# Remote-control robot puppy

**Who it is for**
- Children from 3 years who want a pet that obeys them, and parents who want a toy that survives rough hands.
- We are a toy maker with our own toolroom and assembly lines. Standard items may be bought.

**What it is**
- A toy dog on four wheeled legs, driven by our existing 2.4 GHz hand transmitter (a separate item).
- It drives, turns on the spot, stands, sits, bows, lies on its belly, wags its tail, barks and lights up. Head and ears are posed by hand.

**Play targets**
- Drives at 0.2 m/s or more on a hard floor.
- Sits back by at least 15° with all wheels on the floor.
- Holds any pose without drawing on its charge.
- Wags at least twice a second, in every pose.
- Head turns at least 50° each way; head and ears stay where they are put.

**Size and mass**
- Standing, looking ahead, ears hanging: at most 260 mm long, 150 mm wide and 230 mm high.
- At most 600 g.

**Rough handling**
- Stays standing under 40 N pressed on the middle of its back.
- A leg or tail forced by hand still works afterwards.
- Anything that a child can grip stands a 90 N pull.

**Supply**
- Built-in 3.7 V rechargeable supply, 3 W mean draw in play, 30 minutes a charge.
- Charges within 2 hours from a USB-C lead, whose plug grip is 12.35 x 6.5 mm.
- The supply can be reached only with a tool, and can be replaced.

**Environment and standards**
- Dry rooms, 5 to 35 °C.
- EN 71-1 and EN IEC 62115.

**Volume and cost**
- 100,000 a year.
- At most USD 9 ex works, without the transmitter.

## Design

## What the poses and the child ask of the legs
I plan for 520 g, or 5.1 N. The hardest pose to leave is lying down, with the legs nearly level. Half the weight on a 64 mm leg asks at most 5.1 / 2 x 0.064 = 0.16 N m of a pair.

The child asks more. With 40 N on the middle of the back, each pair carries 22.6 N. The wheels stand only 11.5 mm outside the shoulder and hip axes, so that is 22.6 x 0.0115 = 0.26 N m. The leg drive must hold 0.26 N m and still give way before its gears break.

## Two leg motors, not one or four
One motor for all four legs cannot both bow and sit, since one swings the front legs and the other the hind legs. Four motors would move each leg alone, but no pose in the brief needs that. They would add two motors of about 18 g, two gear trains, two sensors and one more driver chip. The cost aim decides for two: one cross shaft joins the front legs and one the hind legs.

The axes lie 60 mm apart and 75 mm above the floor. With the hind legs 60° back, the rear wheel centres rise by 41.5 mm over a 132 mm wheelbase, so the dog sits back by 17°. The front legs swung 60° forward give the bow. At 75° in front and 60° behind, it lies on its belly.

The hind legs swing only 25° forward. There the rear wheels stand at 44 mm behind the shoulder axis, and I estimate the centre of mass at about 28 mm. Much further forward, the dog would tip on to its tail.

The flanks are planed flat at 32.5 mm from the middle. The legs sweep past them with less than 1 mm of gap, too little for a finger.

## Holding a pose without current
A spur train would need motor current or a brake to hold a bow. A single-start worm of 6 mm pitch diameter and 1.57 mm lead has a lead angle of 4.8°. It holds while friction stays above about 0.08. The price is efficiency, which I take as 0.37 for the whole train.

Both trains use the same gears: worm 1:20, 12:30, 12:30 and 8:32, or 500:1. A 130-size brushed motor gives 0.3 N m at 0.73 A and 78°/s. Its driver chops at 1 A, which gives (1 - 0.15) x 0.0028 x 500 x 0.37 = 0.44 N m.

The last stage has module 0.8 and the others 0.5, because the last pinion carries the highest force.

## A leg that gives way
The output gear drives its shaft through spring-loaded face teeth. I estimate that they slip at 0.36 N m when greased, above the 0.26 N m of the pressed back and below the motor's 0.44. A hand at the paw slips them with 0.36 / 0.064 = 5.6 N.

If the grease is gone and friction reaches 0.2, they slip only at about 0.53 N m. The motor cannot open them then, so the controller cuts the drive. At 0.53 N m the 4 mm hexagon shaft sees 16 x 530 / (π x 3.2³) = 82 MPa at its clip groove, which is easy for drawn steel that yields at about 230 MPa in shear.

The clutch and leg hubs are pressed on the hexagon, so only gear backlash is left at the paws.

## Driving from the hind paws
Wheel motors in the body would need a second, concentric drive through each hip and a belt down the leg. I put a flat 030-size motor along each thigh instead, so only two wires cross the hip. A crown gear and three spur stages give 39:1.

Each wheel gives 20 mN m at 200 rpm. On a 24 mm tyre that is 21 rad/s x 0.012 m = 0.25 m/s.

Steering is by the difference of the two wheel speeds. Front castors lose: a 24 mm wheel with 6 mm of trail sweeps a 36 mm circle, and the paw is about 30 mm wide. Fixed, hard acetal rollers skid sideways instead. At a friction of 0.3, turning asks 2.6 x 0.3 x 83 / 107 = 0.6 N at each tyre, or 7 mN m.

## A tail that wags in any pose
Taking the wag from the hip drive would tie it to the legs' motion. A small N10-size motor with a 1:30 worm turns a crank of 6.2 mm throw in a fork 18 mm from the tail's axis, so the tail swings asin(6.2 / 18) = 20° each way at 2.4 Hz. The tail sits on the fork's slit peg with a detent. Forced, it slips round and clicks back in.

## Head, ears and light
The head turns on a flanged post trapped between the torso halves, with a rubber ring for friction and stops at 60° each way. Each ear has a peg that bears in the skull and in a rib 8 mm behind the skull's surface. A screwed cap squeezes a second kind of ring against that rib.

The light is a bell at the collar, lit by an LED in the chest through the bell's own clear stem. The stem ends in a T-head, shut in between the torso halves, so a tug does not rest on cement.

## Materials and processes at 100,000 a year
Shells with bosses, ribs and bearings inside call for injection moulding at this volume. They are ABS, mostly 2.3 mm thick, with at least 0.6° of draft on most walls. Torso, tail and legs part along their middle planes, so most bosses lie in the mould's pull.

Gears are moulded in acetal and PA6, mostly one against the other. Two meshes pair like with like: the two acetal spur gears in each leg train, and the PA6 motor pinion on its crown gear. They rely on grease.

Collar and bell are tinted polycarbonate, tyres and screw caps TPE. The cross shafts are sawn from drawn hexagon bar, and the wheel and crank axles are headed from wire and knurled.

In dry rooms, hubs and axles can run greased in plain plastic bores without seals.

## Supply, board and leads
Three watts for half an hour is 1.5 Wh. A 400 mAh pouch cell holds 1.48 Wh and fits a 39 mm bay under the gears. All five motors at rated torque take about 2.3 A, so the cell is a high-rate type behind a 2.6 A resettable fuse. Charging at 280 mA takes 0.4 / 0.28 = 1.4 h before the final taper.

One board, with all parts on top, carries charger, radio, drivers and sound. Motors, cell, speaker, LED, angle sensors, screws, clips, dowel pins and rubber rings are bought. Leads end in keyed plugs, and the wheel motors' wires pass the flank through a curved slot with slack for the swing.

## Building it, and opening it again
The left gearbox half has pressed pins, two leg hubs and a bearing for the tail's axle, which keep every axle upright. Motors and gears drop in, and the right half closes over them. Gearbox, tail, neck post, bell and lamp go into the left torso half, and three screws close the torso.

The hind legs follow, then cell and belly panel, collar, head and front legs. One screw on the axis holds each leg, under a soft cap. Three screws free the belly panel, and the cell comes out below.

## Check against the brief
**Play.** Speed is met at rated torque, 0.25 m/s for the 0.2 asked. Sitting is met, 17° for 15°, though the hind toes then clear the floor by only about 1 mm. Wagging is met, 2.4 Hz at rated torque for 2 Hz, in any pose. Head turn is met, 60° for 50°. Holding poses without current is to be tested, since the worm's margin on friction is small. So is the grip of the head's and ears' rings.

**Size and mass.** Met: about 231 x 132 x 200 mm within 260 x 150 x 230 mm, and a planned 520 g within 600 g.

**Rough handling.** The pressed back is to be tested: 0.26 N m against an estimated 0.36. It holds only near the middle; the same push over the hips slips the clutch. Forced legs and tail, and the 90 N pull, are to be tested. If the clutch runs dry, the 12-tooth pinion before the last stage takes 17.7 N at its tips. On a wheel 3 mm wide that would be 17.7 x 1.07 / (3 x 0.75² / 6) = 67 MPa at its roots, and acetal yields at about 65 MPa. So the 30-tooth wheel that this pinion drives is 4 mm wide, which gives 67 x 3 / 4 = 50 MPa. The 8-tooth pinion of the last stage then has the highest stress, 41.4 x 1.64 / (4.7 x 1.26² / 6) = 55 MPa. The 30-tooth wheel one stage earlier makes room along the axles: it is 2.5 mm wide, and takes only 17.7 x 12 / 30 = 7.1 N. That is 7.1 x 1.07 / (2.5 x 0.75² / 6) = 32 MPa in the PA6 pinion that drives it. The PA6 output gear is nearer its limit: 41.4 x 1.17 / (4.7 x 1.18² / 6) = 44 MPa, and moist PA6 yields at about 45. So the last stage is not shown to survive a dry clutch. Before release, its teeth must get wider or stronger, or the grease must be shown to last.

**Supply.** Run time is just missed: 1.48 Wh / 3 W = 29.6 minutes, before ageing. The 3 W mean draw itself has to be measured in play. Before release, the cell must hold more than 1.5 / 3.7 = 0.405 Ah, with a reserve for ageing that has to be worked out; its bay and the charging current must grow with it. Gears, hip motor, speaker and belly panel shut the bay in, so the room for a larger cell has to be worked out too. The model still has the 400 mAh cell in its present bay. Charge time is to be tested because of the taper. The plug's grip fits, since its port leaves about 13 x 7 mm. Access only with a tool is met, and the cell, which has a plug, can be replaced.

**Transmitter, temperature and standards.** To be tested.

**Cost.** Not costed, so the USD 9 is not shown; parts, moulding and assembly have to be priced before release. Paired legs, shared gears, brushed motors in standard sizes and a single board serve it.

**Accepted trade-offs.** The front rollers scrub in turns, the legs have a little backlash, and carpet fluff can reach the unsealed wheels.

design.py (build123d, millimetres) builds the pieces and their assembly, and ends with product, the parts list, where each made piece names the folder of its shop programs. Its other words: bodies: what moves as one, the first standing still; joins: how the copies of a body hold; joints: a tree, each at 0 in the pose drawn; stops: copies that meet at the end of a range; couples: gears, screws, belts and cables; followers: pushed along until they touch; rolls: how it runs on the floor; cables: drawn only; order: each copy with the way it comes from, and how far; show: about six seconds of the product at work; set: formed after fitting; along: threaded on before the wire is fixed; pushed: stays until it is moved on; yearly: how many are made in a year; spec: the ratings, loads, sizes and flows of such a product; drives: what moves each axis. Part 1 of 3:

FILE: design.py
"""Remote-control robot puppy: four rigid legs on wheels, a wagging tail, and a head and ears posed by hand."""
import math
from functools import cache
from itertools import accumulate

from build123d import *


# ---- Axes. The dog looks along -x, and its left side is -y. Limbs are drawn for the left and mirrored.
SHOULDER, HIP = (0, 75), (60, 75)  # x, z
ROLLER, ROLLER_W = (-11.5, 12), 6
ROLLER_STUDS, ROLLER_STUD_R, ROLLER_STUD_D = 6, 6.5, 2.6  # in its dished faces
WHEEL, WHEEL_D = (71.5, 12), 24
# Forward is positive. The hind legs trail to lower the rump, so the weight stays between the wheels; 37 forward would tip the dog over
SHOULDER_RANGE, HIP_RANGE = (-15, 80), (-75, 25)
FRONT_SEAM, HIND_SEAM = -47, -49  # y of the legs' parting planes
FLANK, LEG_GAP = 32.5, 0.7  # half the torso's width where the legs sweep it, and their clearance
NECK, NECK_LEAN, NECK_TURN, NECK_RANGE = (-4.5, 0, 106.5), 13, 40, 60
EAR_RISE, EAR_CENTRE = 38, 51  # the ear pegs rise at this angle from this height on the neck axis
TAIL_RISE = 30
WALL, DRAFT, SEAM_GAP, RIB_FILLET = 2.3, 0.6, 0.15, 0.5
SHUT_OFF, WINDOW_DRAFT = 4, 3  # where the mould's halves shut on each other: the draft of a free edge, and of a window's sides
TAPER = math.tan(math.radians(DRAFT))

NECK_AT = Pos(NECK) * Rot(0, -NECK_LEAN, 0)
HEAD_AT = NECK_AT * Rot(0, 0, NECK_TURN)
EAR_AT = Plane((0, 0, EAR_CENTRE), x_dir=(1, 0, 0), z_dir=(0, -math.cos(math.radians(EAR_RISE)), math.sin(math.radians(EAR_RISE))))

# ---- The skin. Each link is a few eggs blended like clay:
# (blend, centre, radii, lean about y, fullness, turn about z). A y radius may be (outer, inner).
TORSO = [(1, (5, 0, 75), (35.5, 38.5, 33), -19, 2.2), (16, (58.5, 0, 76), (42.5, 33.5, 35), 5, 2.6), (8, (1, 0, 98), (27.5, 27.5, 22), 18, 2.2)]
TORSO_SPINE = [(2, 0, 80), (35, 0, 78), (68, 0, 77)]
FRONT_LEG = [(1, (-1.5, FRONT_SEAM, 74), (17.5, (8.5, 15), 17.5), 0, 2.2), (14, (-2.5, FRONT_SEAM, 56.5), (12.5, (7.5, 11), 25), -11, 2.3),
             (14, (-3.5, FRONT_SEAM, 25), (9.5, (9.5, 9.5), 18), -3, 2.3), (18, (-15, FRONT_SEAM, 17.8), (13, (16, 13.5), 9.3), 3, 2.7)]
FRONT_TOE = ((-19.5, FRONT_SEAM, 18.4), (10.4, 6.6, 10.3), 3, 2.5)
FRONT_SPINE = [(-1, FRONT_SEAM, 74), (-2, FRONT_SEAM, 42), (-10, FRONT_SEAM, 19)]
HIND_LEG = [(1, (58, HIND_SEAM, 72), (20.5, (14, 16.5), 24.5), -3, 2.2), (10, (67, HIND_SEAM, 49), (11.5, (10, 11.5), 18), 34, 2.4),
            (10, (74.5, HIND_SEAM, 27.5), (11.3, (11, 12), 17.5), -3, 2.6), (14, (67.5, HIND_SEAM, 17), (13.5, (16, 14.5), 8.5), -15, 2.7),
            (3, (74, HIND_SEAM, 30), (10.8, (7, 12.5), 19), 4, 4)]
HIND_TOE = ((62.5, HIND_SEAM, 18.9), (10.4, 6.8, 9.2), -15, 2.5)
HIND_SPINE = [(58, HIND_SEAM, 75), (73, HIND_SEAM, 46), (72, HIND_SEAM, 19)]
TAIL = [(84, 89, 6.6), (91, 93, 6.6), (98.5, 97.5, 6.8), (106, 102.5, 7.6), (115.5, 104.3, 8.4), (125, 101.5, 9), (131.5, 94, 9.5), (133.5, 85, 10.4), (135, 75, 11.5),
        (140.5, 69, 11.6), (148, 70, 10), (154, 73.5, 7.8), (157.5, 77.5, 6)]  # x, z and radius along its middle
TAIL_SPINE = [(88, 0, 91), (113, 0, 110), (137, 0, 108), (130, 0, 84), (143, 0, 69)]

# The head is drawn about the neck axis, looking along -x, from the foot of its neck.
SKULL = [(1, (0, 0, 51), (35.5, 41.5, 42.5), 0, 2), (14, (-19, 0, 45.5), (10, 40, 38.5), -13, 2.4), (14, (0, 0, 26.5), (30, 43, 26), 0, 2.3),
         (14, (-19, 0, 15), (17, 23, 11.5), 0, 2), (8, (0, 0, 7), (23.5, 23.5, 13), 0, 2.4)]
SNOUT = [(13, (-30, 0, 28), (20, 28, 12), 0, 2.25), (9, (-33.5, 0, 39), (9.5, 8, 7), 0, 2)]
LIP_LOW, LIP_PEAK, LIP_CORNER, LIP_ROLL = (12, 15.5), 20.5, (34, 30), 12  # the upper lip's edge: y, z of its lowest point, z in the middle, y, z of its corner
WHISKERS = [(13.5, 32), (21.5, 30.5), (8, 28.5), (16, 27.5)]
HEAD_SPINE = [(0, 0, 30), (0, 0, 54)]
MUZZLE_BACK, MUZZLE_LEAN, MUZZLE_SPINE = (-21, 0, 30), 11, [(-17, -12, 28), (-17, 12, 28)]
# The muzzle's seam runs steeply out of the cheeks, so that the face has no feather edge there
MUZZLE = [(0, 64.5), (3.5, 63), (5.2, 58), (6.8, 50.5), (11, 45.8), (19, 42), (28, 40), (34.5, 38), (38, 33.5), (40.5, 27), (36, 20), (31, 13), (24, 4), (14, -4), (0, -6)]  # y, z
EYE = [(9.7, 53), (11.5, 58.5), (16, 61.5), (21.5, 61.5), (27, 58.5), (31, 53), (32, 48), (30, 43.8), (25.5, 42.8), (20, 43.6), (14, 46), (10.6, 49)]
IRIS, IRIS_D, IRIS_BULGE, EYE_DEPTH = (19.6, 52.8), 14, 0.7, 4
NOSE = [(1, (-47, 0, 42.2), (7, 9.8, 5.6), 0, 2.4), (7, (-47, 0, 38.2), (6.5, 7, 6.4), 0, 2)]
NOSE_SEAT, NOSE_SCREW, NOSE_SPINE = -40.5, 40, [(-47, 0, 39.5), (-47, 0, 41)]
MOUTH = [(0, 21.6), (4.5, 19.5), (10.8, 17.8), (9, 13.2), (5, 10.3), (0, 9.4)]
TONGUE, TONGUE_SEAT = [(1, (-35, 0, 16), (3, 17, 12), 0, 2), (4, (-37, 0, 13.5), (6, 9, 4), 10, 2)], -34
TONGUE_GROOVE = [(22.5, 0.6), (20, 0.7), (18, 0.8), (16, 0.9), (14.5, 0.7), (13, 0.3), (11.5, -0.2)]  # z and depth, down its middle
# Ear: its rim as (angle from the crown, x, inward curl) about a line along x, and its distance from that line as a Bezier table
EAR_LINE, EAR_THICK, EAR_MIDDLE = 48, 3.8, (80, 0)
EAR_RIM = [(32.5, 0, 0.5), (42, -10, 1.5), (61, -17.5, 3), (86, -20, 3.5), (111, -18, 2.5), (126.5, -12, 1), (134, -3, 0), (129, 7.5, 0), (110.5, 16, 1.5),
           (90.5, 20, 2.5), (77, 18, 2.5), (61, 10, 2), (42, 8, 1)]
EAR_SPAN = (30, 135), (-15, 30)
EAR_REACH = [(51, 45, 41), (53.5, 48, 47), (52.5, 57, 72), (56, 64, 81), (47, 53, 60), (58.5, 68.5, 76)]
# Forelock: x, y and thickness round its rim, on the crown
FORELOCK = [(-17, 22, 2.2), (-23, 15, 2.8), (-26.5, 5, 3), (-26, -3.5, 3), (-22.5, -8.5, 2.8), (-18.8, -12.5, 2.4), (-15.5, -17.5, 2), (-14.2, -15.5, 1.6), (-13.6, -12.5, 1.1),
            (-11.5, -15.5, 2), (-7.5, -18.5, 2.6), (-3, -19.5, 2.4), (-1.8, -15, 1.8), (-2.5, -9.5, 1.1), (0, -10, 1.8), (2, -5, 2.4), (2, 5, 2.6), (-2, 14, 2.6), (-9, 20, 2.4)]
FORELOCK_ROOT, FORELOCK_PEGS = (-17, 9), [(-16, 11), (-9, -3)]
# The panel's edge: x, z and y on the skin, and the slope at which it rises inward through the wall, so that panel and torso both end bluntly
BELLY = [(-26.4, 84, 17, 0), (-26.1, 77, 21, 0.05), (-23.6, 68, 24, 0.3), (-17, 58.5, 25.3, 0.7), (-7.5, 51.5, 25, 1), (5, 48.5, 25.7, 1), (15, 48.2, 24.2, 1), (26.5, 48.8, 20, 1),
         (42, 49.5, 25, 1), (60, 49, 25.5, 0.6), (68, 47.9, 23.2, 0.28), (74, 46, 18.4, 0.12), (79, 42.9, 3, 0.1), (84, 38, 0, 0.1)]
BIB, BIB_R = (-20, 53), 28  # the arch in which the panel ends on the chest
COLLAR, COLLAR_LEAN, COLLAR_BORE, COLLAR_D, COLLAR_H = (-1.5, 0, 105), 18, 53.4, 62, 6.6
BELL, BELL_D, BELL_BEAD = (-36.9, 0, 87.2), 14.4, 1.1


def egg(centre, radii, lean=0, n=2, turn=0):
    """Distance from an egg; n = 2 is an ellipsoid, 3 is full in the corners."""
    (x, y, z), (rx, ry, rz) = centre, radii
    outer, inner = ry if isinstance(ry, tuple) else (ry, ry)
    sl, cl, st, ct = (f(math.radians(a)) for a in (lean, turn) for f in (math.sin, math.cos))

    def distance(px, py, pz):
        a, b, h = ct * (px - x) + st * (py - y), ct * (py - y) - st * (px - x), pz - z
        wide = inner if b > 0 else outer
        a, b, h = abs(cl * a + sl * h) / rx + 1e-9, abs(b) / wide, abs(cl * h - sl * a) / rz
        p, q, r = a ** (n - 1), b ** (n - 1), h ** (n - 1)
        k = (p * a + q * b + r * h) ** (1 / n)
        return (k - 1) * k ** (n - 1) / math.hypot(p / rx, q / wide, r / rz)
    return distance


def blend(a, b, k):
    """The nearer of two distances, with a fillet about k wide."""
    return min(a, b) - max(k - abs(a - b), 0) ** 3 / (6 * k * k)


def clay(rows, flat=None):
    """Distance from blended eggs; flat = (y, blend) planes them off at that distance from the middle."""
    eggs = [(row[0], egg(*row[1:])) for row in rows]

    def distance(x, y, z):
        d = 1e3
        for k, one in eggs:
            d = blend(d, one(x, y, z), k)
        return -blend(-d, math.copysign(1, flat[0]) * (abs(flat[0]) - abs(y)), flat[1]) if flat else d
    return distance


def reach(form, start, way):
    """Where a ray from inside the clay leaves it."""
    at = lambda t: [a + t * b for a, b in zip(start, way)]
    near, inside, far = 0, -1, 1
    while (outside := form(*at(far))) < 0:
        near, inside, far = far, outside, far + min(max(0.7, -0.8 * outside), 8)
    for _ in range(5):
        t = near - inside * (far - near) / (outside - inside)
        if (d := form(*at(t))) < 0:
            near, inside = t, d
        else:
            far, outside = t, d
    return tuple(at(t))


def section(points, closed=False):
    return Wire([Edge.make_spline(points, periodic=closed, parameters=list(range(len(points) + closed)))])


def half(form, spine, pull, inset=0, across=24, step=None, past=0):
    """The clay on one side of its parting plane, lofted through sections along its spine.
    inset gives the room inside a wall, and past lets it run on beyond the plane."""
    pull = Vector(pull)
    path, level, (px, py, pz) = Edge.make_bezier(*[Vector(p) - pull * (past + 1.5) for p in spine]), Vector(spine[0]).dot(pull), pull

    def drafted(x, y, z):
        h = x * px + y * py + z * pz - level
        low = min(h, 0)
        return form(x - low * px, y - low * py, z - low * pz) + inset + (0.1 * math.tanh(h / 4) if h > 0 else 0.025 * h)
    cap, middle = across // 2, math.ceil(path.length / (step or 100 / across))
    stations = [(0, k / cap - 1) for k in range(cap)] + [(k / middle, 0) for k in range(middle + 1)] + [(1, (k + 1) / cap) for k in range(cap)]
    sections = []
    for u, a in stations:
        start, along = tuple(path @ u), path % u
        frame, points = list(zip(along, pull.cross(along), pull)), []
        for b in (2 * j / across - 1 for j in range(across + 1)):
            e, f = a * math.sqrt(1 - b * b / 2), b * math.sqrt(1 - a * a / 2)
            r = math.hypot(e, f) + 1e-12
            out, up = math.sin(r * math.pi / 2) / r, math.cos(r * math.pi / 2)
            points.append(reach(drafted, start, [out * (e * t + f * s) + up * p for t, s, p in frame]))
        sections.append(points)
    block = Solid.make_box(400, 400, 100, Plane(Plane(Vector(spine[0]) - pull * past, z_dir=pull).from_local_coords((-200, -200, 0)), z_dir=pull))
    return min(block.split(Face.make_surface_from_array_of_points(sections, tol=0.12 if inset else 0.04, min_deg=3), Keep.ALL), key=lambda s: len(s.faces()))


def loop(points, steps):
    """Points along a smooth closed curve through the given ones."""
    out = []
    for k in range(len(points)):
        four = [points[(k + j) % len(points)] for j in (-1, 0, 1, 2)]
        for t in (i / steps for i in range(steps)):
            out.append(tuple(b + t * (c - a + t * (2 * a - 5 * b + 4 * c - d + t * (3 * (b - c) + d - a))) / 2 for a, b, c, d in zip(*four)))
    return out


def both(outline):
    """A symmetric outline from its half, which starts and ends on the middle."""
    return outline + [(-a, b) for a, b in outline[-2:0:-1]]


def leaf(rings):
    """A thin rounded piece, lofted through closed rings from the middle of one face round the rim to the middle of the other."""
    def flattened(ring):
        middle = sum(ring, Vector()) / len(ring)
        normal = sum(((a - middle).cross(b - middle) for a, b in zip(ring, ring[1:] + ring[:1])), Vector()).normalized()
        return [p - normal * (p - middle).dot(normal) for p in ring]
    return Solid.make_loft([section(ring, True) for ring in (flattened(rings[0]), *rings[1:-1], flattened(rings[-1]))]).fix()


torso_form = clay(TORSO, (FLANK, 6))
LEG_FLAT = (-FLANK - LEG_GAP, 2)
front_form, hind_form = clay(FRONT_LEG, LEG_FLAT), clay(HIND_LEG, LEG_FLAT)
skull_form, face_form, nose_form, tongue_form = clay(SKULL), clay(SKULL + SNOUT), clay(NOSE), clay(TONGUE)
TAIL_BALLS = loop([TAIL[0], *TAIL, TAIL[-1]], 6)[6:6 * len(TAIL) + 1]


def mask_form(x, y, z):
    """The face round the muzzle: the snout's swell is kept where it is low."""
    skull = skull_form(x, y, z)
    swell = skull - face_form(x, y, z)
    return skull - swell / math.hypot(1, swell / 1.6)


def face_room_form(x, y, z):
    """The wall thickens where the temples would trap the mould's core."""
    return max(mask_form(k * x, y, z) - 0.03 * (1 - k) * x for k in (1, 0.9, 0.8, 0.7, 0.6, 0.5))


def muzzle_form(x, y, z):
    """The snout rolls off to the face along the upper lip, with a crease there and a cleft under the nose."""
    (low_y, low_z), (corner_y, corner_z), side = LIP_LOW, LIP_CORNER, math.hypot(y, 0.8)
    rise = (LIP_PEAK - low_z) / low_y ** 2 if side < low_y else (corner_z - low_z) / (corner_y - low_y) ** 2
    above = (z - low_z - rise * (side - low_y) ** 2) / math.hypot(1, 2 * rise * (side - low_y))
    roll = 1 - max(1 + blend(-above, 0, 2.5) / LIP_ROLL, 0) ** 2.5
    crease = 0.5 * math.exp(-(above / 2.5) ** 2 - (side / corner_y) ** 14)
    cleft = 1.1 * math.exp(-(y / 1.7) ** 2 - ((z - LIP_PEAK - 5) / 8) ** 4)
    return skull_form(x, y, z) * (1 - roll) + face_form(x, y, z) * roll + crease + cleft


def tail_form(x, y, z):
    return -math.log(sum(math.exp(-2 * (math.hypot(x - a, y, z - b) - r)) for a, b, r in TAIL_BALLS)) / 2 + 0.5


def ear_point(angle, x, curl=0):
    """A point of the left ear's middle surface."""
    bezier = lambda values, t: values[0] if len(values) == 1 else bezier([a + t * (b - a) for a, b in zip(values, values[1:])], t)
    (a0, a1), (x0, x1) = EAR_SPAN
    r = bezier([bezier(row, (x - x0) / (x1 - x0)) for row in EAR_REACH], (angle - a0) / (a1 - a0)) - curl
    return Vector(x, -r * math.sin(math.radians(angle)), EAR_LINE + r * math.cos(math.radians(angle)))


@cache
def ear_rings():
    """Rings across the ear's outer face, round its rolled rim and back across its inner face."""
    rays, r = [], EAR_THICK / 2
    rim = loop(EAR_RIM, 4)
    point = lambda k, f: ear_point(*(m + f * (e - m) for m, e in zip(EAR_MIDDLE, rim[k % len(rim)])), rim[k % len(rim)][2] * f ** 6)
    for k in range(len(rim)):
        at = lambda f: (point(k, f), (point(k, f + 0.01) - point(k, f)).cross(point(k - 1, f) - point(k + 1, f)).normalized())
        inside = [at(f) for f in (0.03, 0.15, 0.3, 0.45, 0.6, 0.72, 0.82, 0.9, 0.95)]
        edge, normal = at(1)
        outward = (point(k + 1, 1) - point(k - 1, 1)).cross(normal).normalized() * -1
        turn = [edge + outward * r * (math.cos(t) - 0.3) + normal * r * math.sin(t) for t in map(math.radians, range(-75, 76, 25))]
        rays.append([p - n * r for p, n in inside] + turn + [p + n * r for p, n in inside[::-1]])
    return [[EAR_AT.to_local_coords(p) for p in ring] for ring in zip(*rays)]


def crown(x, y):
    return reach(skull_form, (x, y, 50), (0, 0, 1))[2] - 0.1


@cache
def forelock_rings():
    """Rings across the forelock's underside, which lies on the crown, and back over its three locks."""
    rays = []
    for *rim, thick in loop(FORELOCK, 4):
        def on(f, lift):
            x, y = (m + f * (e - m) for m, e in zip(FORELOCK_ROOT, rim))
            return Vector(x, y, crown(x, y) + lift)
        swell = lambda f: 3.3 + (thick + 0.4 - 3.3) * math.sin(min(max(f - 0.2, 0) / 0.55, 1) * math.pi / 2) ** 2
        under = [on(f, 0.1) for f in (0.03, 0.2, 0.4, 0.6, 0.75, 0.87, 0.94, 0.975)] + [on(0.993, 0.22)]
        rays.append(under + [on(f, 0.6 + (swell(f) - 0.6) * math.sqrt(1 - f ** 8)) for f in (1, 0.993, 0.97, 0.93, 0.87, 0.78, 0.66, 0.52, 0.36, 0.2, 0.03)])
    return [list(ring) for ring in zip(*rays)]


# ---- Plain features
X, Y, Z = Vector(1, 0, 0), Vector(0, 1, 0), Vector(0, 0, 1)


def heading(angle):
    """The direction in the side view, from +x toward +z."""
    return Vector(math.cos(math.radians(angle)), 0, math.sin(math.radians(angle)))


def side(xz, y=0):
    return Vector(xz[0], y, xz[1])


def step(xz, length, angle):
    return xz[0] + length * math.cos(math.radians(angle)), xz[1] + length * math.sin(math.radians(angle))


def peg(at, way, d, length, draft=DRAFT):
    """Round, d across at its start, and growing by the draft along its way."""
    far, plane = d + 2 * length * math.tan(math.radians(draft)), Plane(at, z_dir=way)
    return Solid.make_cone(d / 2, far / 2, length, plane) if draft else Solid.make_cylinder(d / 2, length, plane)


def lead_in(at, way, d, size=0.5):
    """The chamfer at the mouth of a hole that runs along way."""
    return Solid.make_cone(d / 2 + size, d / 2 - 0.1, size + 0.1, Plane(at, z_dir=way))


def blade(at, way, along, width, thick, length, draft=DRAFT):
    """Oblong, width by thick at its start, and growing by the draft along its way."""
    more = length * math.tan(math.radians(draft))
    wedge = Solid.make_wedge(width, length, thick, -more, -more, width + more, thick + more)
    return Plane(at, x_dir=along, z_dir=Vector(along).cross(way)).location * Pos(-width / 2, 0, -thick / 2) * wedge


def beyond(plane, size=300):
    """All that lies in front of a plane."""
    return plane.location * Pos(-size / 2, -size / 2, 0) * Solid.make_box(size, size, size)


def sector(inner, outer, first, last):
    """A piece of a ring, between two angles."""
    arcs = [Edge.make_circle(r, start_angle=first, end_angle=last) for r in (inner, outer)]
    face = Face(Wire([*arcs, *(Edge.make_line(arcs[0] @ t, arcs[1] @ t) for t in (0, 1))]))
    return face if face.normal_at().Z > 0 else -face


def grown(points, by):
    """A closed outline, moved outward."""
    count, area = len(points), sum(a[0] * b[1] - a[1] * b[0] for a, b in zip(points, points[1:] + points[:1]))
    ways = [(Vector(points[(k + 1) % count]) - Vector(points[k - 1])).normalized() * by * math.copysign(1, area) for k in range(count)]
    return [(p[0] + w.Y, p[1] - w.X) for p, w in zip(points, ways)]


def stencil(outline, back, more=0, taper=TAPER):
    """An outline in y and z, drawn out to the front of the head from x = back, with draft."""
    points = loop(grown(outline, more), 3)
    return Solid.make_loft([section([(x, *p) for p in grown(points, (back - x) * taper)], True) for x in (back, -62)], ruled=True)


# ---- Screws form their own threads in the bosses
SCREW_D, PILOT, CLEAR, WELL, BOSS, TUBE = 2.3, 1.85, 2.5, 5, 4.6, 7.6
SPIGOT, WELL_FLOOR = 1, 1.5
CAP_D, CAP_THICK, CAP_SQUEEZE = 6.2, 2.5, 0.3


def pilot_hole(at, way, depth):
    return peg(at - way, way, PILOT + 2 * TAPER, depth + 1, -DRAFT)


def screw_boss(at, way, depth):
    """A boss that stands in a shell from at along way, and its pilot hole."""
    return peg(at, way, BOSS, 45), pilot_hole(at, way, depth)


def screw_well(at, way, socket=SPIGOT):
    """The tube that meets a boss's end at at, with the well for the screw's head; way leads out of the shell."""
    holes = [peg(at + way * WELL_FLOOR, way, WELL, 45), peg(at - way, way, CLEAR, 4, 0)]
    return peg(at - way * socket, way, TUBE, 45), holes + ([peg(at, -way, BOSS + 0.15, socket + 2.5, 1)] if socket else [])


def proud(solid, at, way):
    """The part of a boss that stands past the parting plane."""
    return solid & beyond(Plane(at, z_dir=way))


# ---- Gears: 20 degrees, greased. Pinions are shifted out and their wheels in, which strengthens the pinions' roots
# Hubs and axles run greased straight in the ABS: at most 1.5 MPa at 12 rpm, and 1 MPa at 200 rpm
MODULE, SHIFT, BACKLASH, PRESSURE = 0.5, 0.3, 0.09, math.radians(20)
PIN_D, FINE_PIN_D = 2, 1.5
RUNNING, JOURNAL = 0.1, 0.2  # play of a gear on its steel pin, and of a journal in a moulding
TIGHT, PIN_TIGHT = 0.05, 0.03  # interference of a press fit in acetal or PA6, and in ABS


# Where a gate lies on a face that runs close to a wall, it is sunk in a pocket; its radius on each such piece
GATE_POCKET_D, GATE_POCKET_DEPTH = 2.4, 0.5
OUTPUT_GATE, FINAL_GATE, LOWER_GATE, CRANK_GATE, HUB_GATE = 10.1, 4.6, 3.5, 3.1, 3.3


def gate_pocket(radius, z=0, way=-1, more=0):
    """The pocket in a face at z that looks up (way = 1) or down."""
    return peg((radius, 0, z - way * (GATE_POCKET_DEPTH + more)), Z * way, GATE_POCKET_D + 2 * more, GATE_POCKET_DEPTH + 1, 3)


def centres(a, b, module=MODULE):
    return (a + b) * module / 2


def tip(teeth, shift=0, module=MODULE):
    return (teeth / 2 + 1 + min(shift, 0.6 * shift)) * module


def gear(teeth, shift=0, module=MODULE):
    """The outline of an involute gear, with a tooth on +x. The roots of a wheel that is shifted in flare."""
    pitch, involute = teeth * module / 2, lambda a: math.tan(a) - a
    base, root, crest = pitch * math.cos(PRESSURE), pitch - (1.25 - shift) * module, tip(teeth, shift, module)
    thick = (math.pi / 2 + 2 * shift * math.tan(PRESSURE)) * module - BACKLASH
    foot, edges = max(base, root), []
    width = lambda r: math.pi / teeth - 0.35 * module / r if shift < 0 and r < foot else thick / (2 * pitch) + involute(PRESSURE) - involute(math.acos(min(base / r, 1)))
    for k in range(teeth):
        at = lambda r, s, n=k: Vector(r * math.cos(a := 2 * math.pi * n / teeth + s * width(r)), r * math.sin(a))
        edges += [Edge.make_three_point_arc(*(at(r, s) for r in (foot, (foot + crest) / 2, crest))) for s in (-1, 1)]
        edges += [Edge.make_line(at(crest, -1), at(crest, 1)), Edge.make_line(at(root, 1), at(root, -1, k + 1))]
        edges += [Edge.make_line(at(root, s), at(foot, s)) for s in (-1, 1) if foot > root]
    face = Face(Wire.combine(edges)[0])
    return face if face.normal_at().Z > 0 else -face


def meshed(a, teeth_a, turn_a, b, teeth_b):
    """The angle at which the gear at b meshes with the gear at a."""
    way = math.degrees(math.atan2(b[1] - a[1], b[0] - a[0]))
    return way + 180 + (teeth_a * (way - turn_a) - 180) / teeth_b


def on_axle(xz, y, turn=0, way=1):
    """The place of a piece whose z lies along y."""
    return Plane(side(xz, y), x_dir=heading(turn), z_dir=Y * way).location


# ---- Posture gearbox: two like trains, worm 1:20, 12:30, 12:30 and a coarser 8:32, that is 500:1
WORM_WHEEL, PINION, SPUR, LAST_PINION, OUTPUT = 20, 12, 30, 8, 32
LAST_MODULE, LAST_SHIFT = 0.8, 0.5
POSTURE_RATIO = WORM_WHEEL * (SPUR / PINION) ** 2 * OUTPUT / LAST_PINION
WORM_D, WORM_LENGTH, WORM_START, LEAD = 6, 9, 2.2, math.pi * MODULE
WORM_REACH = 7.4  # from the motor's face to the worm wheel
BOX_SEAM, BOX_LEFT, BOX_RIGHT, BOX_WALL, BOX_FILLET = -7, -11.5, 9.2, 1.7, 0.8
# The halves locate on the shoulder's pins and the spigots near them. The seats of the hip's pins and of the rear spigot are slots along x, which take up uneven shrinkage
SLOT_PLAY = 0.3
# The second gear's wheel is the wider one, for the roots of the pinion that drives it. Above it, the output gear needs room to slide as the clutch slips
WORM_WHEEL_Y, FIRST_Y, SECOND_Y, OUTPUT_Y = -8.6, -4.7, -1.5, 3.7
SPUR_W, SECOND_W, PINION_W, LAST_PINION_W, WORM_WHEEL_W, WORM_PINION_W, OUTPUT_W = 2.5, 4, 5, 5.9, 3.2, 4.4, 5.2
END_PLAY, AXLE_BOSS = 0.15, 4.2
PIN_L, PIN_GRIP, PIN_Y = 24, 3, {"wheel": -14, "first": -14, "second": -12}  # the gears' pins are pressed into the left half, down to this y; beyond the grip their holes have draft
POSTURE_CAN = MOTOR_D, MOTOR_FLATS, MOTOR_L = 20, 15, 25  # 130-size motor
MOTOR_NOSE, MOTOR_TAIL, MOTOR_SHAFT, CAN_EDGE = (6, 1.6), (10, 2), 9.5, 0.5
TAB_L, TAB_W, TAB_THICK, TAB_ROOM = 2, 1.5, 0.3, 3.2  # the motors' solder tabs, and the width that a soldered tab needs
MOTOR_TABS = [((way * 3, MOTOR_FLATS / 2, 2.3 - MOTOR_L), Y) for way in (-1, 1)]  # root and direction: on a flat of the end cap


def train(axis, angles, worm_side):
    """Axles from the output back to the worm wheel, and the motor's face; worm_side is 1 above the wheel and -1 below."""
    second = step(axis, centres(OUTPUT, LAST_PINION, LAST_MODULE), angles[0])
    first = step(second, centres(SPUR, PINION), angles[1])
    wheel = step(first, centres(SPUR, PINION), angles[2])
    face = (wheel[0] + worm_side * WORM_REACH, wheel[1] + worm_side * (WORM_D + WORM_WHEEL * MODULE) / 2)
    return dict(axis=axis, second=second, first=first, wheel=wheel, motor=face, way=-worm_side, can=POSTURE_CAN)


TRAINS = {"shoulder": train(SHOULDER, (-23, 27, 123), 1), "hip": train(HIP, (TAIL_RISE, -55, -112), -1)}
BOX_OUTLINE = [(-16, 58.3, 12), (-1.1, 58.3, 1), (-1.1, 47.2, 3), (82, 47.2, 8), (82, 61, 1), (90.3, 61, 4), (90.3, 77.2, 6), (77.5, 99.3, 3), (71.3, 99.3, 2), (69.2, 100.5, 3),
               (13.8, 100.5, 5), (3, 91, 2), (-16, 91, 15)]  # x, z, radius
BOX_SCREWS = [(9.8, 90.8), (31, 64), (43, 77.5), (85.8, 64.8)]
BOX_WEBS = {0: 131, 3: -40}  # these bosses are joined to the wall that lies in this direction
BOARD_SCREWS, BOARD_POSTS, BOARD_Y, BOARD_THICK = BOX_SCREWS[:3], [(-9, 66), (62, 60)], 13.9, 1.6
BOARD_FOOT, SOCKET_EDGE, SPEAKER_EDGE, BOARD_TOP = 50, 54, 58, 97  # z of the board's edges
BOARD_OUTLINE = [(6.5, BOARD_FOOT), (33, BOARD_FOOT), (35, SOCKET_EDGE), (51.5, SOCKET_EDGE), (52.5, BOARD_FOOT), (63.5, BOARD_FOOT), (64.5, SOCKET_EDGE), (70.5, SOCKET_EDGE), (70.5, 64),
                 (66, 68.5), (56, 68.5), (54, 70.5), (54, 94), (51, BOARD_TOP), (-8, BOARD_TOP), (-13, 92), (-13, 63), (-9, SPEAKER_EDGE), (-1.5, SPEAKER_EDGE), (0.5, 60), (5, 60), (6.5, 58.5)]
CABLE_WAY, CABLE_WAY_D, BOARD_HUB_D = (37.5, 70.5), 9, 11  # a JST PH plug passes the cable way
USB_X, SWITCH_X, PORT_Y = 58, 13, 17.1
# Upright sockets are plugged while the torso is open. Those on the lower edge face the belly's opening, and are plugged through it
SOCKETS = {"shoulder motor": (25.5, 80.3), "hip motor": (28.3, 72.8), "tail motor": (46, 70.8), "shoulder sensor": (44, 83.3), "hip sensor": (33, 79), "lamp": (-9.3, 80)}
EDGE_SOCKETS = {"cell": (46.5, SOCKET_EDGE), "left wheel": (38, SOCKET_EDGE), "right wheel": (67, SOCKET_EDGE), "speaker": (-5.2, SPEAKER_EDGE)}
CELL, CELL_Y, CELL_SIZE = (20.1, 53), (BOX_LEFT + BOX_RIGHT) / 2, (38, 20, 7)  # a 702035 pouch, and 3 more for its protection board
BAY_L, CELL_FLOOR, BAY_RIM, BAY_WALL = CELL_SIZE[0] + 1, CELL[1] - CELL_SIZE[2] / 2, 50.5, 1.2
FOAM, TRAY_SIZE = 3, (36, 19, 1.2)  # the pad is squeezed to 2.2 and takes up the cell's swelling, and the tray carries its whole face
HEX, SHAFT_L, HUB_D, HUB_FLAT, HUB_SQUARE = 4, 52, 9, 3.8, 7
HUB_IN, HUB_GRIP, HUB_FLANGE, HUB_FLANGE_W, HUB_END = 9, 16, 24.5, 3, 39.2  # a hub slides on to the hexagon, and is tight on it from HUB_GRIP outward
HUB_LUG, HUB_LUG_W, OVERRUN = 9.3, 4.5, 5  # the legs' hard stops lie this many degrees past their ranges
CLIP_D, CLIP_OUTER, CLIP_W = 3.2, 7, 0.6  # DIN 6799
CLIP_Y = HUB_IN - CLIP_W
CLUTCH_D, CLUTCH_INNER, CLUTCH_TEETH, CLUTCH_RISE, CLUTCH_FLANK, CLUTCH_W = 17.6, 11.6, 10, 0.9, 55, 2
CLUTCH_Y, SLEEVE_D, SLEEVE_L, CARRIER_W = CLIP_Y - CLUTCH_W, 6.6, 8.4, 1.3
OUTPUT_WEB, SPRING_GUIDE = CLUTCH_Y - CLUTCH_RISE - OUTPUT_Y, 3
SPRING_D, SPRING_WIRE, SPRING_COILS, SPRING_FREE = 12, 1.2, 3, 18.3
SPRING_L = OUTPUT_Y + CLIP_Y - CARRIER_W
SENSOR_D, SENSOR_THICK, SENSOR_EAR, SENSOR_STAND = 17, 3, 12, 4
SENSOR_TURN = {"shoulder": 110, "hip": 200}
TORSO_SCREWS, LUG_THICK = [(-21.8, 77), (73.3, 103.4), (87, 56.5)], 2.5
# The belly's right side is screwed through the right flank: the rear screw behind the thigh, the front one with the front leg swung forward
BELLY_SCREWS, BELLY_LUG = [Vector(3.7, 15.9, 55), Vector(80.6, 11.2, 64)], 2  # where the panel's lugs lie on the gearbox
# Its left side is screwed from below, beside the cell and along the panel's way in: where its tube meets the gearbox's boss, that boss's length, and the hollow between its two ribs
BELLY_MEET, BELLY_BOSS_L, BELLY_HOLLOW = Vector(18, -17.4, 53), 8, 2.1
HIP_WIRE, HIP_WIRE_TURN, HIP_WIRE_D, HIP_SLOT = 10.5, 165, 5.8, 4.6  # hole and slot pass a two-way PicoBlade plug of 4.25 x 3.2

# ---- Tail drive: a motor of its own and a worm 1:30 turn a crank, which rocks a fork. The hip's second gear idles on the crank's axle
CRANK_AT, CRANK_TEETH, TAIL_WORM_LENGTH, TAIL_WORM_REACH = TRAINS["hip"]["second"], 30, 7, 6.5
TAIL_CAN, TAIL_MOTOR_BOSS, TAIL_MOTOR_SHAFT = (12, 10, 12), (4, 0.8), 8  # N10-size motor: round, flats, length
TAIL_MOTOR_TABS = [((way * 3.8, 0, -TAIL_CAN[2]), -Z) for way in (-1, 1)]
TAIL_TRAIN = dict(wheel=CRANK_AT, motor=(CRANK_AT[0] - TAIL_WORM_REACH, CRANK_AT[1] + (WORM_D + CRANK_TEETH * MODULE) / 2), way=1, can=TAIL_CAN)
TAIL_AT = Plane(side(CRANK_AT), x_dir=Y, z_dir=heading(TAIL_RISE))
CRANK_Y, CRANK_W, CRANK_THROW, CRANK_PIN, FORK_ARM, FORK_GAP = 11.2, 2.8, 6.2, 3.2, 18, 4.1
CRANK_END_D, CRANK_AXLE_L = 1.6, 2 * (CRANK_Y + CRANK_W)  # the crank's end of the axle is thinner, so that its knurl passes the gear and the bearing
FORK_AT, FORK_THICK, PRONG = 11.8, 2.2, (5.2, 2.6)
# The fork's slit peg springs past a flat in the tail's socket at 0.05 to 0.09 N m. A forced tail slips all round, and clicks back in at its one place
DETENT_D, DETENT_L, DETENT_SLIT, DETENT_FLAT, DETENT_LAND = 6, 8.6, 1.6, 2.4, 2
DETENT_TIP, DETENT_GAP = 2.6, 0.3  # only a tip of this width, on the peg's thin leg, reaches under the flat; the rest ends short of it by the gap
TAIL_NECK, TAIL_RIB, TAIL_ROOT_D, TAIL_SWING = 10, (15.8, 17.8), 14, 20

# ---- Wheel gearbox: 10:20 crown, 10:22, 10:26, 10:34, that is 39:1
FINE_PINION, CROWN, UPPER, LOWER, FINAL = 10, 20, 22, 26, 34
WHEEL_RATIO = CROWN * UPPER * LOWER * FINAL / FINE_PINION ** 4
LOWER_AT = step(WHEEL, centres(FINAL, FINE_PINION), 82)
UPPER_AT = step(LOWER_AT, centres(LOWER, FINE_PINION), 86)
CROWN_AT = step(UPPER_AT, centres(UPPER, FINE_PINION), 108)
DRIVE_RISE, DRIVE_FACE = 112, 8.8  # the motor's direction, and its face from the crown gear's axle
CASE_Y, CASE_SEAM, CASE_WALL, CASE_HUMP, CASE_FILLET = -42.5, -47.8, 1.2, -51.3, 0.5
FINE_W, FINE_STEP, FINE_Y, MOTOR_PINION_W = 1.8, 2, -43.9, 3.4
FLAT_MOTOR_D, FLAT_MOTOR_FLATS, FLAT_MOTOR_L, FLAT_MOTOR_BOSS, FLAT_MOTOR_SHAFT = 15.5, 12, 18.6, (4.7, 1.3), 5.4  # 030-size motor
FLAT_MOTOR_TABS = [((way * 5.5, 0, -FLAT_MOTOR_L), -Z) for way in (-1, 1)]
FINAL_HUB_D, FINAL_JOURNAL_D = 6, 4.4  # the final gear's own journal runs in the cover, whose bore thus clears the axle's knurl
FINE_PIN_Y, LONG_PIN, SHORT_PIN = CASE_Y + 2.3, 12, 8  # the gears' pins are shut in between case and cover
CASE_LUG = step(step(CROWN_AT, 24, DRIVE_RISE), 11.6, DRIVE_RISE + 90)
TYRE_Y, TYRE_W, RIM_D, TREAD_RIBS = -49.6, 7.4, 17, 36
RIM_FLANGE, TYRE_STRETCH = 1, 0.45
FRONT_SCREW, PAW_SCREW, PAW_MEET = (-2, 53), (67.6, 21.6), -39  # the paw's screw holds the inner shell to the wheel gearbox
CASE_SCREW, CASE_EAR_D = (59.9, 21.1), 4.8  # and this one the gearbox to the outer shell

# ---- Neck, ears, belly
DECK, DECK_THICK, POST_D, POST_FLANGE, POST_TONGUE = -1.6, 3.1, 20.1, 26, (3, 14)
STOP_R, STOP_LUG, STOP_RIB = 15, 7, 2.6
NECK_SCREW, HEAD_SCREWS, HEAD_MEET = 9, [(-14, 74), (14, 74)], -9
MUZZLE_SCREWS, MUZZLE_BAR = [(-22, 27), (22, 27)], (-19, 27, 9)  # the bar behind the muzzle: x of its back, z, height
EYE_SOCKET = -21.5
# An ear's peg bears in the skull's wall and, stepped down, in a rib behind it; its cap squeezes the friction ring against that rib
EAR_PEG, EAR_SPIGOT, EAR_DEPTH, EAR_RIB, EAR_CAP, EAR_CAP_D, EAR_SQUEEZE = 8.8, 7, 8, 1.8, 2.4, 11, 0.25
POST_GROOVE, CORD = 18, 1.5  # the friction rings' seat in the neck post, and their cord
EAR_ROOT = (Vector(reach(skull_form, tuple(EAR_AT.origin), tuple(EAR_AT.z_dir))) - EAR_AT.origin).length
COLLAR_AT = Pos(COLLAR) * Rot(0, -COLLAR_LEAN, 0)
COLLAR_RIDGE, COLLAR_PAD, BELL_LOOP = 1.9, 34.4, (5, 6, 11.5)  # the bell's loop: thickness, width, and its top above the bell's middle
# The bell's stem leads the lamp's light in, and its head is shut in between the torso's halves: width and height; width, thickness and x of its seat
BELL_STEM, BELL_HEAD = (6, 4), (10, 1.8, -26)
BARB, BARB_W, BARB_Z = 0.75, 5, -1.9  # two barbs on the neck hold the collar down and keep the bell in front
COLLAR_OVAL = 0.8  # the collar's bore stands this much further off the neck in front and behind, which is its room to spring over the barbs
BELLY_LEAN = 35
BELLY_AT = Plane(side(SHOULDER), x_dir=heading(-BELLY_LEAN), z_dir=heading(90 - BELLY_LEAN))  # z points into the body
SPEAKER_D, SPEAKER_H, SPEAKER_SEAT, SPEAKER_RING = 27, 4.6, -24.2, 2.4
# Three lugs on the speaker's ring are heat-staked over its rim: their width, and their thickness and height as moulded and as staked
STAKES, STAKE_W, STAKE_UPRIGHT, STAKE_HEAD = 3, 3, (1.3, 2.2), (2.4, 1.2)
LED_AT, LED_PITCH = Vector(-18.7, 0, BELL[2]), 2.54


# ---- Legs
def leg_half(hind, way, inset=0, past=0):
    """The outer (way = -1) or inner half of a left leg's skin, or of the room inside it."""
    form, spine, toe = (hind_form, HIND_SPINE, HIND_TOE) if hind else (front_form, FRONT_SPINE, FRONT_TOE)
    if inset:
        return half(form, spine, Y * way, inset, 28, 2, past)
    return half(form, spine, Y * way, 0, 40, 1.5) + half(egg(*toe), [Vector(toe[0]) + Z * k for k in (-1, 1)], Y * way)


def cap_seat(axis):
    """The floor of the recess in which a cap hides the hub's screw."""
    return Vector(reach(front_form if axis == SHOULDER else hind_form, tuple(side(axis, HIND_SEAM)), (0, -1, 0))) + Y * CAP_THICK


def leg_socket(axis):
    """The keyed socket for the leg's hub, which tapers to no play at its floor: its boss, and its holes."""
    foot = side(axis, -HUB_END)
    return blade(foot - Y * WELL_FLOOR, Y, X, HUB_SQUARE + 3.6, HUB_SQUARE + 3.6, 12), [blade(foot, Y, X, HUB_SQUARE, HUB_SQUARE, 12), peg(foot + Y, -Y, CLEAR, 4, 0)]


def roller_slot(way):
    return peg(side(ROLLER, FRONT_SEAM + way * (ROLLER_W / 2 + 0.5)), -Y * way, WHEEL_D + 1.2, ROLLER_W / 2 + 1.5, WINDOW_DRAFT)


def wheel_slot(way):
    if way < 0:
        return peg(side(WHEEL, TYRE_Y - TYRE_W - 0.5), Y, WHEEL_D + 1, TYRE_W + 2, WINDOW_DRAFT)
    mouth = peg(side(WHEEL, CASE_Y), -Y, 2 * (tip(FINAL) + CASE_WALL + 0.45), CASE_Y - HIND_SEAM + 1, WINDOW_DRAFT)
    return slab(Face(case_outline(CASE_WALL).outer_wire().offset_2d(0.15)), HIND_SEAM - 1, CASE_Y) + mouth


def drive_ribs(way):
    """One rib keeps the wheel gearbox shut, and one lies on the motor's flat."""
    flat = side(step(CROWN_AT, DRIVE_FACE + FLAT_MOTOR_L / 2, DRIVE_RISE), CASE_SEAM + way * FLAT_MOTOR_FLATS / 2)
    return [blade(side(UPPER_AT, CASE_Y if way > 0 else CASE_HUMP - CASE_WALL) + Z * 3.5, Y * way, X, 30, 1.2, 15), blade(flat, Y * way, heading(DRIVE_RISE - 90), 12, 1.2, 15)]


ROLLER_MEET = FRONT_SEAM + ROLLER_W / 2 + 0.4 + SPIGOT
FRONT_MEET = FRONT_SEAM + 2 + SPIGOT
LEG_SEAT = -HUB_END - WELL_FLOOR


@cache
def make_front_leg_outer_left():
    seam = side(SHOULDER, FRONT_SEAM)
    tube, well = screw_well(side(SHOULDER, LEG_SEAT), -Y, 0)
    axle, axle_pilot = screw_boss(side(ROLLER, ROLLER_MEET), -Y, 14)
    boss, pilot = screw_boss(side(FRONT_SCREW, FRONT_MEET), -Y, 9)
    with BuildPart() as leg:
        add(leg_half(False, -1))
        with BuildPart(mode=Mode.SUBTRACT):
            add([leg_half(False, -1, WALL, 1), roller_slot(-1)])
            add([tube, axle, boss, peg(side(ROLLER, FRONT_SEAM - ROLLER_W / 2 - 0.3), -Y, 7, 20)], mode=Mode.SUBTRACT)
        add([proud(post, seam, Y) for post in (tube, axle, boss)])
        add([*well, axle_pilot, pilot, peg(cap_seat(SHOULDER), -Y, CAP_D, 4, 0)], mode=Mode.SUBTRACT)
    return leg.part


@cache
def make_front_leg_inner_left():
    socket, key = leg_socket(SHOULDER)
    axle, axle_well = screw_well(side(ROLLER, ROLLER_MEET), Y)
    tube, well = screw_well(side(FRONT_SCREW, FRONT_MEET), Y)
    with BuildPart() as leg:
        add(leg_half(False, 1))
        with BuildPart(mode=Mode.SUBTRACT):
            add([leg_half(False, 1, WALL, 1), roller_slot(1)])
            add([socket, axle, tube], mode=Mode.SUBTRACT)
        add([*key, *axle_well, *well], mode=Mode.SUBTRACT)
    return leg.part


@cache
def make_hind_leg_outer_left():
    seam = side(HIP, HIND_SEAM)
    tube, well = screw_well(side(HIP, LEG_SEAT), -Y, 0)
    toe, toe_pilot = screw_boss(side(CASE_SCREW, CASE_SEAM - CASE_WALL), -Y, 10)
    dowel, pilot = screw_boss(side(CASE_LUG, CASE_Y), -Y, 16)
    bearing = side(WHEEL, TYRE_Y - TYRE_W - 0.3)
    with BuildPart() as leg:
        add(leg_half(True, -1))
        with BuildPart(mode=Mode.SUBTRACT):
            add([leg_half(True, -1, WALL, 1), wheel_slot(-1)])
            add([tube, toe, peg(side(CASE_LUG, HIND_SEAM), -Y, 6.6, 20), peg(bearing, -Y, BOSS, 12)], mode=Mode.SUBTRACT)
            add([*drive_ribs(-1), blade(side(step(CASE_SCREW, 2.5, 135), HIND_SEAM), -Y, heading(135), 5, BOSS - 0.4, 15)], mode=Mode.SUBTRACT)
        add([proud(post, seam, Y) for post in (tube, dowel)])
        add([*well, toe_pilot, pilot, peg(cap_seat(HIP), -Y, CAP_D, 4, 0), peg(bearing + Y, -Y, PIN_D + JOURNAL + RUNNING, 4.7, 0)], mode=Mode.SUBTRACT)
    return leg.part


def hip_wire_hole():
    return peg(side(step(HIP, HIP_WIRE, HIP_WIRE_TURN), -30), -Y, HIP_WIRE_D, 12)


@cache
def make_hind_leg_inner_left():
    socket, key = leg_socket(HIP)
    paw, paw_well = screw_well(side(PAW_SCREW, PAW_MEET), Y, 0)
    tube, well = screw_well(side(CASE_LUG, CASE_Y), Y, 0)
    with BuildPart() as leg:
        add(leg_half(True, 1))
        with BuildPart(mode=Mode.SUBTRACT):
            add(leg_half(True, 1, WALL, 1))
            add([socket, paw, tube, *drive_ribs(1)], mode=Mode.SUBTRACT)
        add([*key, *paw_well, *well, hip_wire_hole(), wheel_slot(1)], mode=Mode.SUBTRACT)
    return leg.part


@cache
def make_screw_cap():
    """A soft plug; a pin picks it out."""
    with BuildPart() as cap:
        Cylinder((CAP_D + CAP_SQUEEZE) / 2, CAP_THICK, align=(Align.CENTER, Align.CENTER, Align.MIN))
        chamfer(cap.edges().sort_by(Axis.Z)[0], 0.4)
    return cap.part

# ---- Torso
def roofed(plane, way, across=Y):
    """All above a plane that falls away from the parting by the draft, toward way."""
    return beyond(Plane(plane.origin, z_dir=plane.z_dir + across * way * TAPER))


@cache
def torso_skin(way, inset=0, past=0):
    return half(torso_form, TORSO_SPINE, Y * way, inset, 32 if inset else 48, None, past)


@cache
def torso_half(way, inset=0, deck=0, past=0):
    """One side of the torso, or of the room inside it, with the collar's seat and the deck on which the head turns."""
    ledge = Plane(COLLAR_AT).offset(-COLLAR_H / 2 - inset)
    neck = peg(ledge.origin - ledge.z_dir * 3, ledge.z_dir, COLLAR_BORE - 2 * RUNNING - 2 * inset + 6 * TAPER, 20, -DRAFT) & beyond(Plane((0, -way * past, 0), z_dir=Y * way))
    shoulders = torso_skin(way, inset, past) - (roofed(ledge, way) & peg(ledge.origin - ledge.z_dir * 5, ledge.z_dir, 90, 40, 0))
    return shoulders + (neck - roofed(Plane(NECK_AT).offset(DECK - deck), way))


def belly_cut(more, way, wider=20):
    """What lies under the edge of the belly panel on one side, or on both if way is 0."""
    line = [row[:2] for row in BELLY]
    (front, top), (back, _) = line[0], line[-1]
    edge = grown([(front, top + 10), *line, (back, 10), (front - 20, 10)], more)[1:-2]
    along = list(accumulate(map(math.dist, line, line[1:]), initial=0))

    def outline(y):
        out = y * way if way else abs(y)
        curve = Edge.make_spline([side(p, y) + BELLY_AT.z_dir * slope * (skin - out) for p, (_, _, skin, slope) in zip(edge, BELLY)], parameters=along)
        foot = curve @ 1 + (X - Z) * wider
        corners = [curve @ 1, foot, side((front - wider, foot.Z), y), side((front - wider, top), y), curve @ 0]
        return Wire([curve, *(Edge.make_line(a, b) for a, b in zip(corners, corners[1:]))])
    below = Solid.make_loft([outline(y) for y in ((-way, way * 45) if way else (-45, 0, 45))], ruled=True)
    return below - (blade(side(BIB) + Z * 37, -X, Y, 120, 60, 150, 0) - peg(side(BIB) + X, -X, 2 * (BIB_R + more), 160, 0))


def hip_slot(way):
    """The hip wires swing with the leg in this slot."""
    first, last = HIP_WIRE_TURN - HIP_RANGE[0] + OVERRUN, HIP_WIRE_TURN - HIP_RANGE[1] - OVERRUN
    points = [side(step(HIP, HIP_WIRE, a), way * 26) for a in (first, (first + last) / 2, last)]
    return Solid.extrude(Face(Edge.make_three_point_arc(*points).offset_2d(HIP_SLOT / 2)), Y * way * 10)


def seam_bores():
    """Holes that are split by the seam: the neck's bore, the tail's bearing and the room for its root, and the lamp's seat."""
    neck = Plane(NECK_AT).offset(DECK + 1)
    return [peg(neck.origin, -neck.z_dir, POST_D + 0.4, DECK_THICK + 2, 0), peg(TAIL_AT.offset(10).origin, TAIL_AT.z_dir, TAIL_NECK + 0.3, 9, 0),
            peg(TAIL_AT.offset(TAIL_RIB[1] + 0.3).origin, TAIL_AT.z_dir, TAIL_ROOT_D + 1.2, 12, 0),
            peg(LED_AT + X * 3, -X, 3.2, 6, 0), peg(LED_AT + X * 0.05, -X, 4, 1.1, 0)]


def bell_notch(way):
    """The way through the chest for the bell's stem, and the pocket for its head."""
    (wide, high), (head, thick, seat) = BELL_STEM, BELL_HEAD
    return [blade((x, -way, BELL[2]), Y * way, X, length, high + JOURNAL + flare, (across + JOURNAL) / 2 + 1, -draft)
            for x, length, across, flare, draft in ((seat - 2.5, 7, wide, 0.45, WINDOW_DRAFT), (seat + thick, 2 * thick, head, 0.1, DRAFT))]


def leg_stop(axis, span, way):
    """The hub's two lugs meet this rib when a leg is forced past its range."""
    ring = sector(HUB_D / 2 + 2.3, HUB_LUG + 0.5, OVERRUN - 90 - span[0], 90 - OVERRUN - span[1])
    return slab(Pos(side(axis)) * (Plane.XZ * ring), way * FLANK, way * HUB_FLANGE)


def collar_barb(way):
    """It leads the collar on at 30 degrees, and lets a blade prise it off at 60; the collar springs oval over it."""
    r = COLLAR_BORE / 2
    shape = [(r - 1, BARB_Z - 0.1), (r - 0.25, BARB_Z - 0.1), (r + BARB, BARB_Z + 0.45), (r - 0.2, BARB_Z + 1.9), (r - 1, BARB_Z + 1.9)]
    return COLLAR_AT * Solid.extrude(Face(Wire.make_polygon([(-BARB_W / 2, way * y, z) for y, z in shape])), X * BARB_W)


TORSO_MEET, BELLY_GUIDES = BOX_SEAM + LUG_THICK + SPIGOT, [p + Y * (BELLY_LUG + 0.5) for p in BELLY_SCREWS]


def torso(way):
    """The left half (way = -1) has the bosses, and the right half the screw wells."""
    meets = [side(p, TORSO_MEET) for p in TORSO_SCREWS]
    posts = [screw_boss(p, -Y, p.Y - reach(lambda *at: torso_form(*at) + WALL, tuple(p), (0, -1, 0))[1]) for p in meets] if way < 0 else [screw_well(p, Y) for p in meets]
    stop_turn = math.radians(NECK_RANGE) + math.asin(STOP_LUG / 2 / STOP_R)
    stop = NECK_AT * blade((STOP_R * math.cos(stop_turn) - STOP_RIB / 2, way * STOP_R * math.sin(stop_turn), DECK - DECK_THICK), Y * way, X, STOP_RIB, 4.4, 20)
    with BuildPart() as shell:
        add([torso_half(way), collar_barb(way)])
        with BuildPart(mode=Mode.SUBTRACT):
            add([torso_half(way, WALL, DECK_THICK, 1), belly_cut(SEAM_GAP, way)])
            add([post for post, _ in posts], mode=Mode.SUBTRACT)
            add([peg(side(p, way * (HUB_FLANGE + HUB_FLANGE_W + 0.2)), Y * way, HUB_D + 4, 10) for p in (SHOULDER, HIP)], mode=Mode.SUBTRACT)
            add([leg_stop(SHOULDER, SHOULDER_RANGE, way), leg_stop(HIP, HIP_RANGE, way)], mode=Mode.SUBTRACT)
            add([stop, blade(TAIL_AT.offset(sum(TAIL_RIB) / 2).origin, Y * way, TAIL_AT.y_dir, 17, TAIL_RIB[1] - TAIL_RIB[0] - 0.2, 30)], mode=Mode.SUBTRACT)
            add([blade(LED_AT - X * 0.5, Y * way, Z, 7, 2.6, 32), blade((BELL_HEAD[2] - 1.5, 0, BELL[2]), Y * way, Z, 7, 3.4, 14)], mode=Mode.SUBTRACT)
            if way < 0:
                add([peg(side(p, BOX_SEAM), -Y, 6, 30) for p in TORSO_SCREWS], mode=Mode.SUBTRACT)
            else:
                add([peg(p, Y, TUBE, 22) for p in BELLY_GUIDES], mode=Mode.SUBTRACT)
        if way > 0:
            add([proud(post, (0, 0, 0), -Y) for post, _ in posts])
            add([peg(p - Y, Y, WELL, 24) for p in BELLY_GUIDES], mode=Mode.SUBTRACT)
        add([hole for _, holes in posts for hole in (holes if way > 0 else [holes])], mode=Mode.SUBTRACT)
        add([peg(side(p, way * HUB_FLANGE), Y * way, HUB_D + 0.25, 10) for p in (SHOULDER, HIP)], mode=Mode.SUBTRACT)
        add([*seam_bores(), *bell_notch(way), hip_slot(way)], mode=Mode.SUBTRACT)
    return shell.part


@cache
def make_torso_left():
    return torso(-1)


@cache
def make_torso_right():
    return torso(1)


@cache
def belly_skin(inset):
    """The underside of the torso, across its seam."""
    return half(torso_form, [(2, 0, 87), (68, 0, 87)], -Z, inset, 44 if inset else 60)


def belly_openings():
    """Speaker slots, and ports for a USB-C plug of 12.35 x 6.5 and for a fingernail on the switch; they lean with the mould's pull"""
    inward = BELLY_AT.z_dir
    slots = [blade(BELLY_AT.from_local_coords((x, 0, SPEAKER_SEAT - 0.5)), -inward, Y, length, 1.15, 10, WINDOW_DRAFT) for x, length in ((4, 17), (7, 14), (10, 9))]
    ports = [blade(Vector(x, PORT_Y, 46.5) + inward * 7, -inward, Y, 6.6, length, 20, WINDOW_DRAFT) for x, length in ((USB_X + 1.4, 12.2), (SWITCH_X, 7.6))]
    return slots + ports


@cache
def belly_in_place():
    inward, seat = BELLY_AT.z_dir, BELLY_AT.offset(SPEAKER_SEAT).origin
    tube, well = screw_well(BELLY_MEET, -inward, 0)
    with BuildPart() as fittings:
        add(peg(seat + inward * SPEAKER_RING, -inward, SPEAKER_D + 3.2, 10))
        add([peg(seat, inward, SPEAKER_D + 0.15, 4), peg(seat + inward, -inward, SPEAKER_D - 2.4, 10, -DRAFT)], mode=Mode.SUBTRACT)
        for p in BELLY_SCREWS:
            add(blade(p + Y * BELLY_LUG / 2 + inward * 3.6, -inward, BELLY_AT.x_dir, 6.4, BELLY_LUG - 0.15, 34, 0.5))
            add(peg(p - Y, Y, CLEAR, 5, 0), mode=Mode.SUBTRACT)
        add(tube)
        for way in (-1, 1):  # two rails carry the cell's tray
            rail = blade(Vector(CELL[0], CELL_Y + way * 6, CELL_FLOOR - TRAY_SIZE[2]) + inward * 11, -inward, BELLY_AT.x_dir, 26, 1.2, 32)
            add(rail - beyond(Plane.XY.offset(CELL_FLOOR - TRAY_SIZE[2])))
        add(belly_skin(WALL / 2), mode=Mode.INTERSECT)
    with BuildPart() as panel:
        add(belly_skin(0))
        add(belly_skin(WALL), mode=Mode.SUBTRACT)
        add(belly_cut(0, 0), mode=Mode.INTERSECT)
        add(fittings.part)
        add([*belly_openings(), *well], mode=Mode.SUBTRACT)
    return panel.part


def belly_panel(lug):
    """The panel with the speaker's lugs, upright or staked."""
    thick, high = lug
    with BuildPart() as panel:
        add(BELLY_AT.to_local_coords(belly_in_place()))
        with PolarLocations(SPEAKER_D / 2 + 1.5 - thick / 2, STAKES, 180):
            add(blade(Z * (SPEAKER_SEAT + SPEAKER_RING), Z, Y, STAKE_W, thick, high, -DRAFT))
    return panel.part


@cache
def make_belly_panel():
    return belly_panel(STAKE_HEAD)


# ---- Head
@cache
def head_half(way, inset=0, past=0):
    """The face (way = -1) or the back of the head, or the room inside it, on the flat foot of its neck."""
    skin = half(skull_form if way > 0 else face_room_form if inset else mask_form, HEAD_SPINE, X * way, inset, 44 if inset else 64, None, past)
    return skin & roofed(Plane.XY.offset(inset), -way, X)


def muzzle_window(more):
    """Its outline starts and ends under the chin, clear of the face."""
    back = Plane(MUZZLE_BACK, z_dir=-heading(-MUZZLE_LEAN))
    return stencil(both(MUZZLE[::-1]), -15, more) & beyond(back)


def on_face(y, z):
    return Vector(reach(face_form, (-10, y, z), (-1, 0, 0)))


@cache
def eye_plane(way):
    """The tangent plane at the middle of the left (way = -1) or right iris."""
    y, z = way * IRIS[0], IRIS[1]
    return Plane(on_face(y, z), z_dir=(on_face(y, z + 7) - on_face(y, z - 7)).cross(on_face(y + 9, z) - on_face(y - 9, z)))


def eye_socket(way, more, deeper=0, taper=TAPER):
    return stencil([(way * y, z) for y, z in EYE], -18, more, taper) & beyond(eye_plane(way).offset(-EYE_DEPTH - deeper))


def ear_seats(way):
    """The ribs behind the ear holes, and the bores for the ear pegs; the seam splits both."""
    along, middle = EAR_AT.z_dir, EAR_AT.offset(EAR_ROOT - EAR_DEPTH - EAR_RIB / 2).origin
    rib = blade(middle - X * way * 3, X * way, EAR_AT.y_dir, 60, EAR_RIB - 6 * TAPER, 33)
    bores = [peg(middle - along * 2, along, EAR_SPIGOT + JOURNAL, 4, 0), peg(middle + along * 4, along, EAR_PEG + JOURNAL, 8, 0)]
    return [rib, rib.mirror(Plane.XZ)], [*bores, *(bore.mirror(Plane.XZ) for bore in bores)]


def head_room(way):
    """The room in the face or in the back of the head, and the two pockets that the ears' ribs part from it. Each pocket is rounded where its rib meets the skull."""
    *pockets, room = (head_half(way, WALL, 1) - ear_seats(way)[0]).solids().sort_by(SortBy.VOLUME)
    return [room, *(pocket.fillet(RIB_FILLET, [pocket.edges().sort_by(Axis((0, 0, 0), X * way))[-1]]) for pocket in pockets)]


def post_slot():
    return blade(-Z, Z, Y, POST_TONGUE[1] + 0.2, POST_TONGUE[0] + 0.1, 4, 0)


def forelock_holes():
    return [peg((x, y, crown(x, y) - 3.6), Z, 3.1, 8) for x, y in FORELOCK_PEGS]
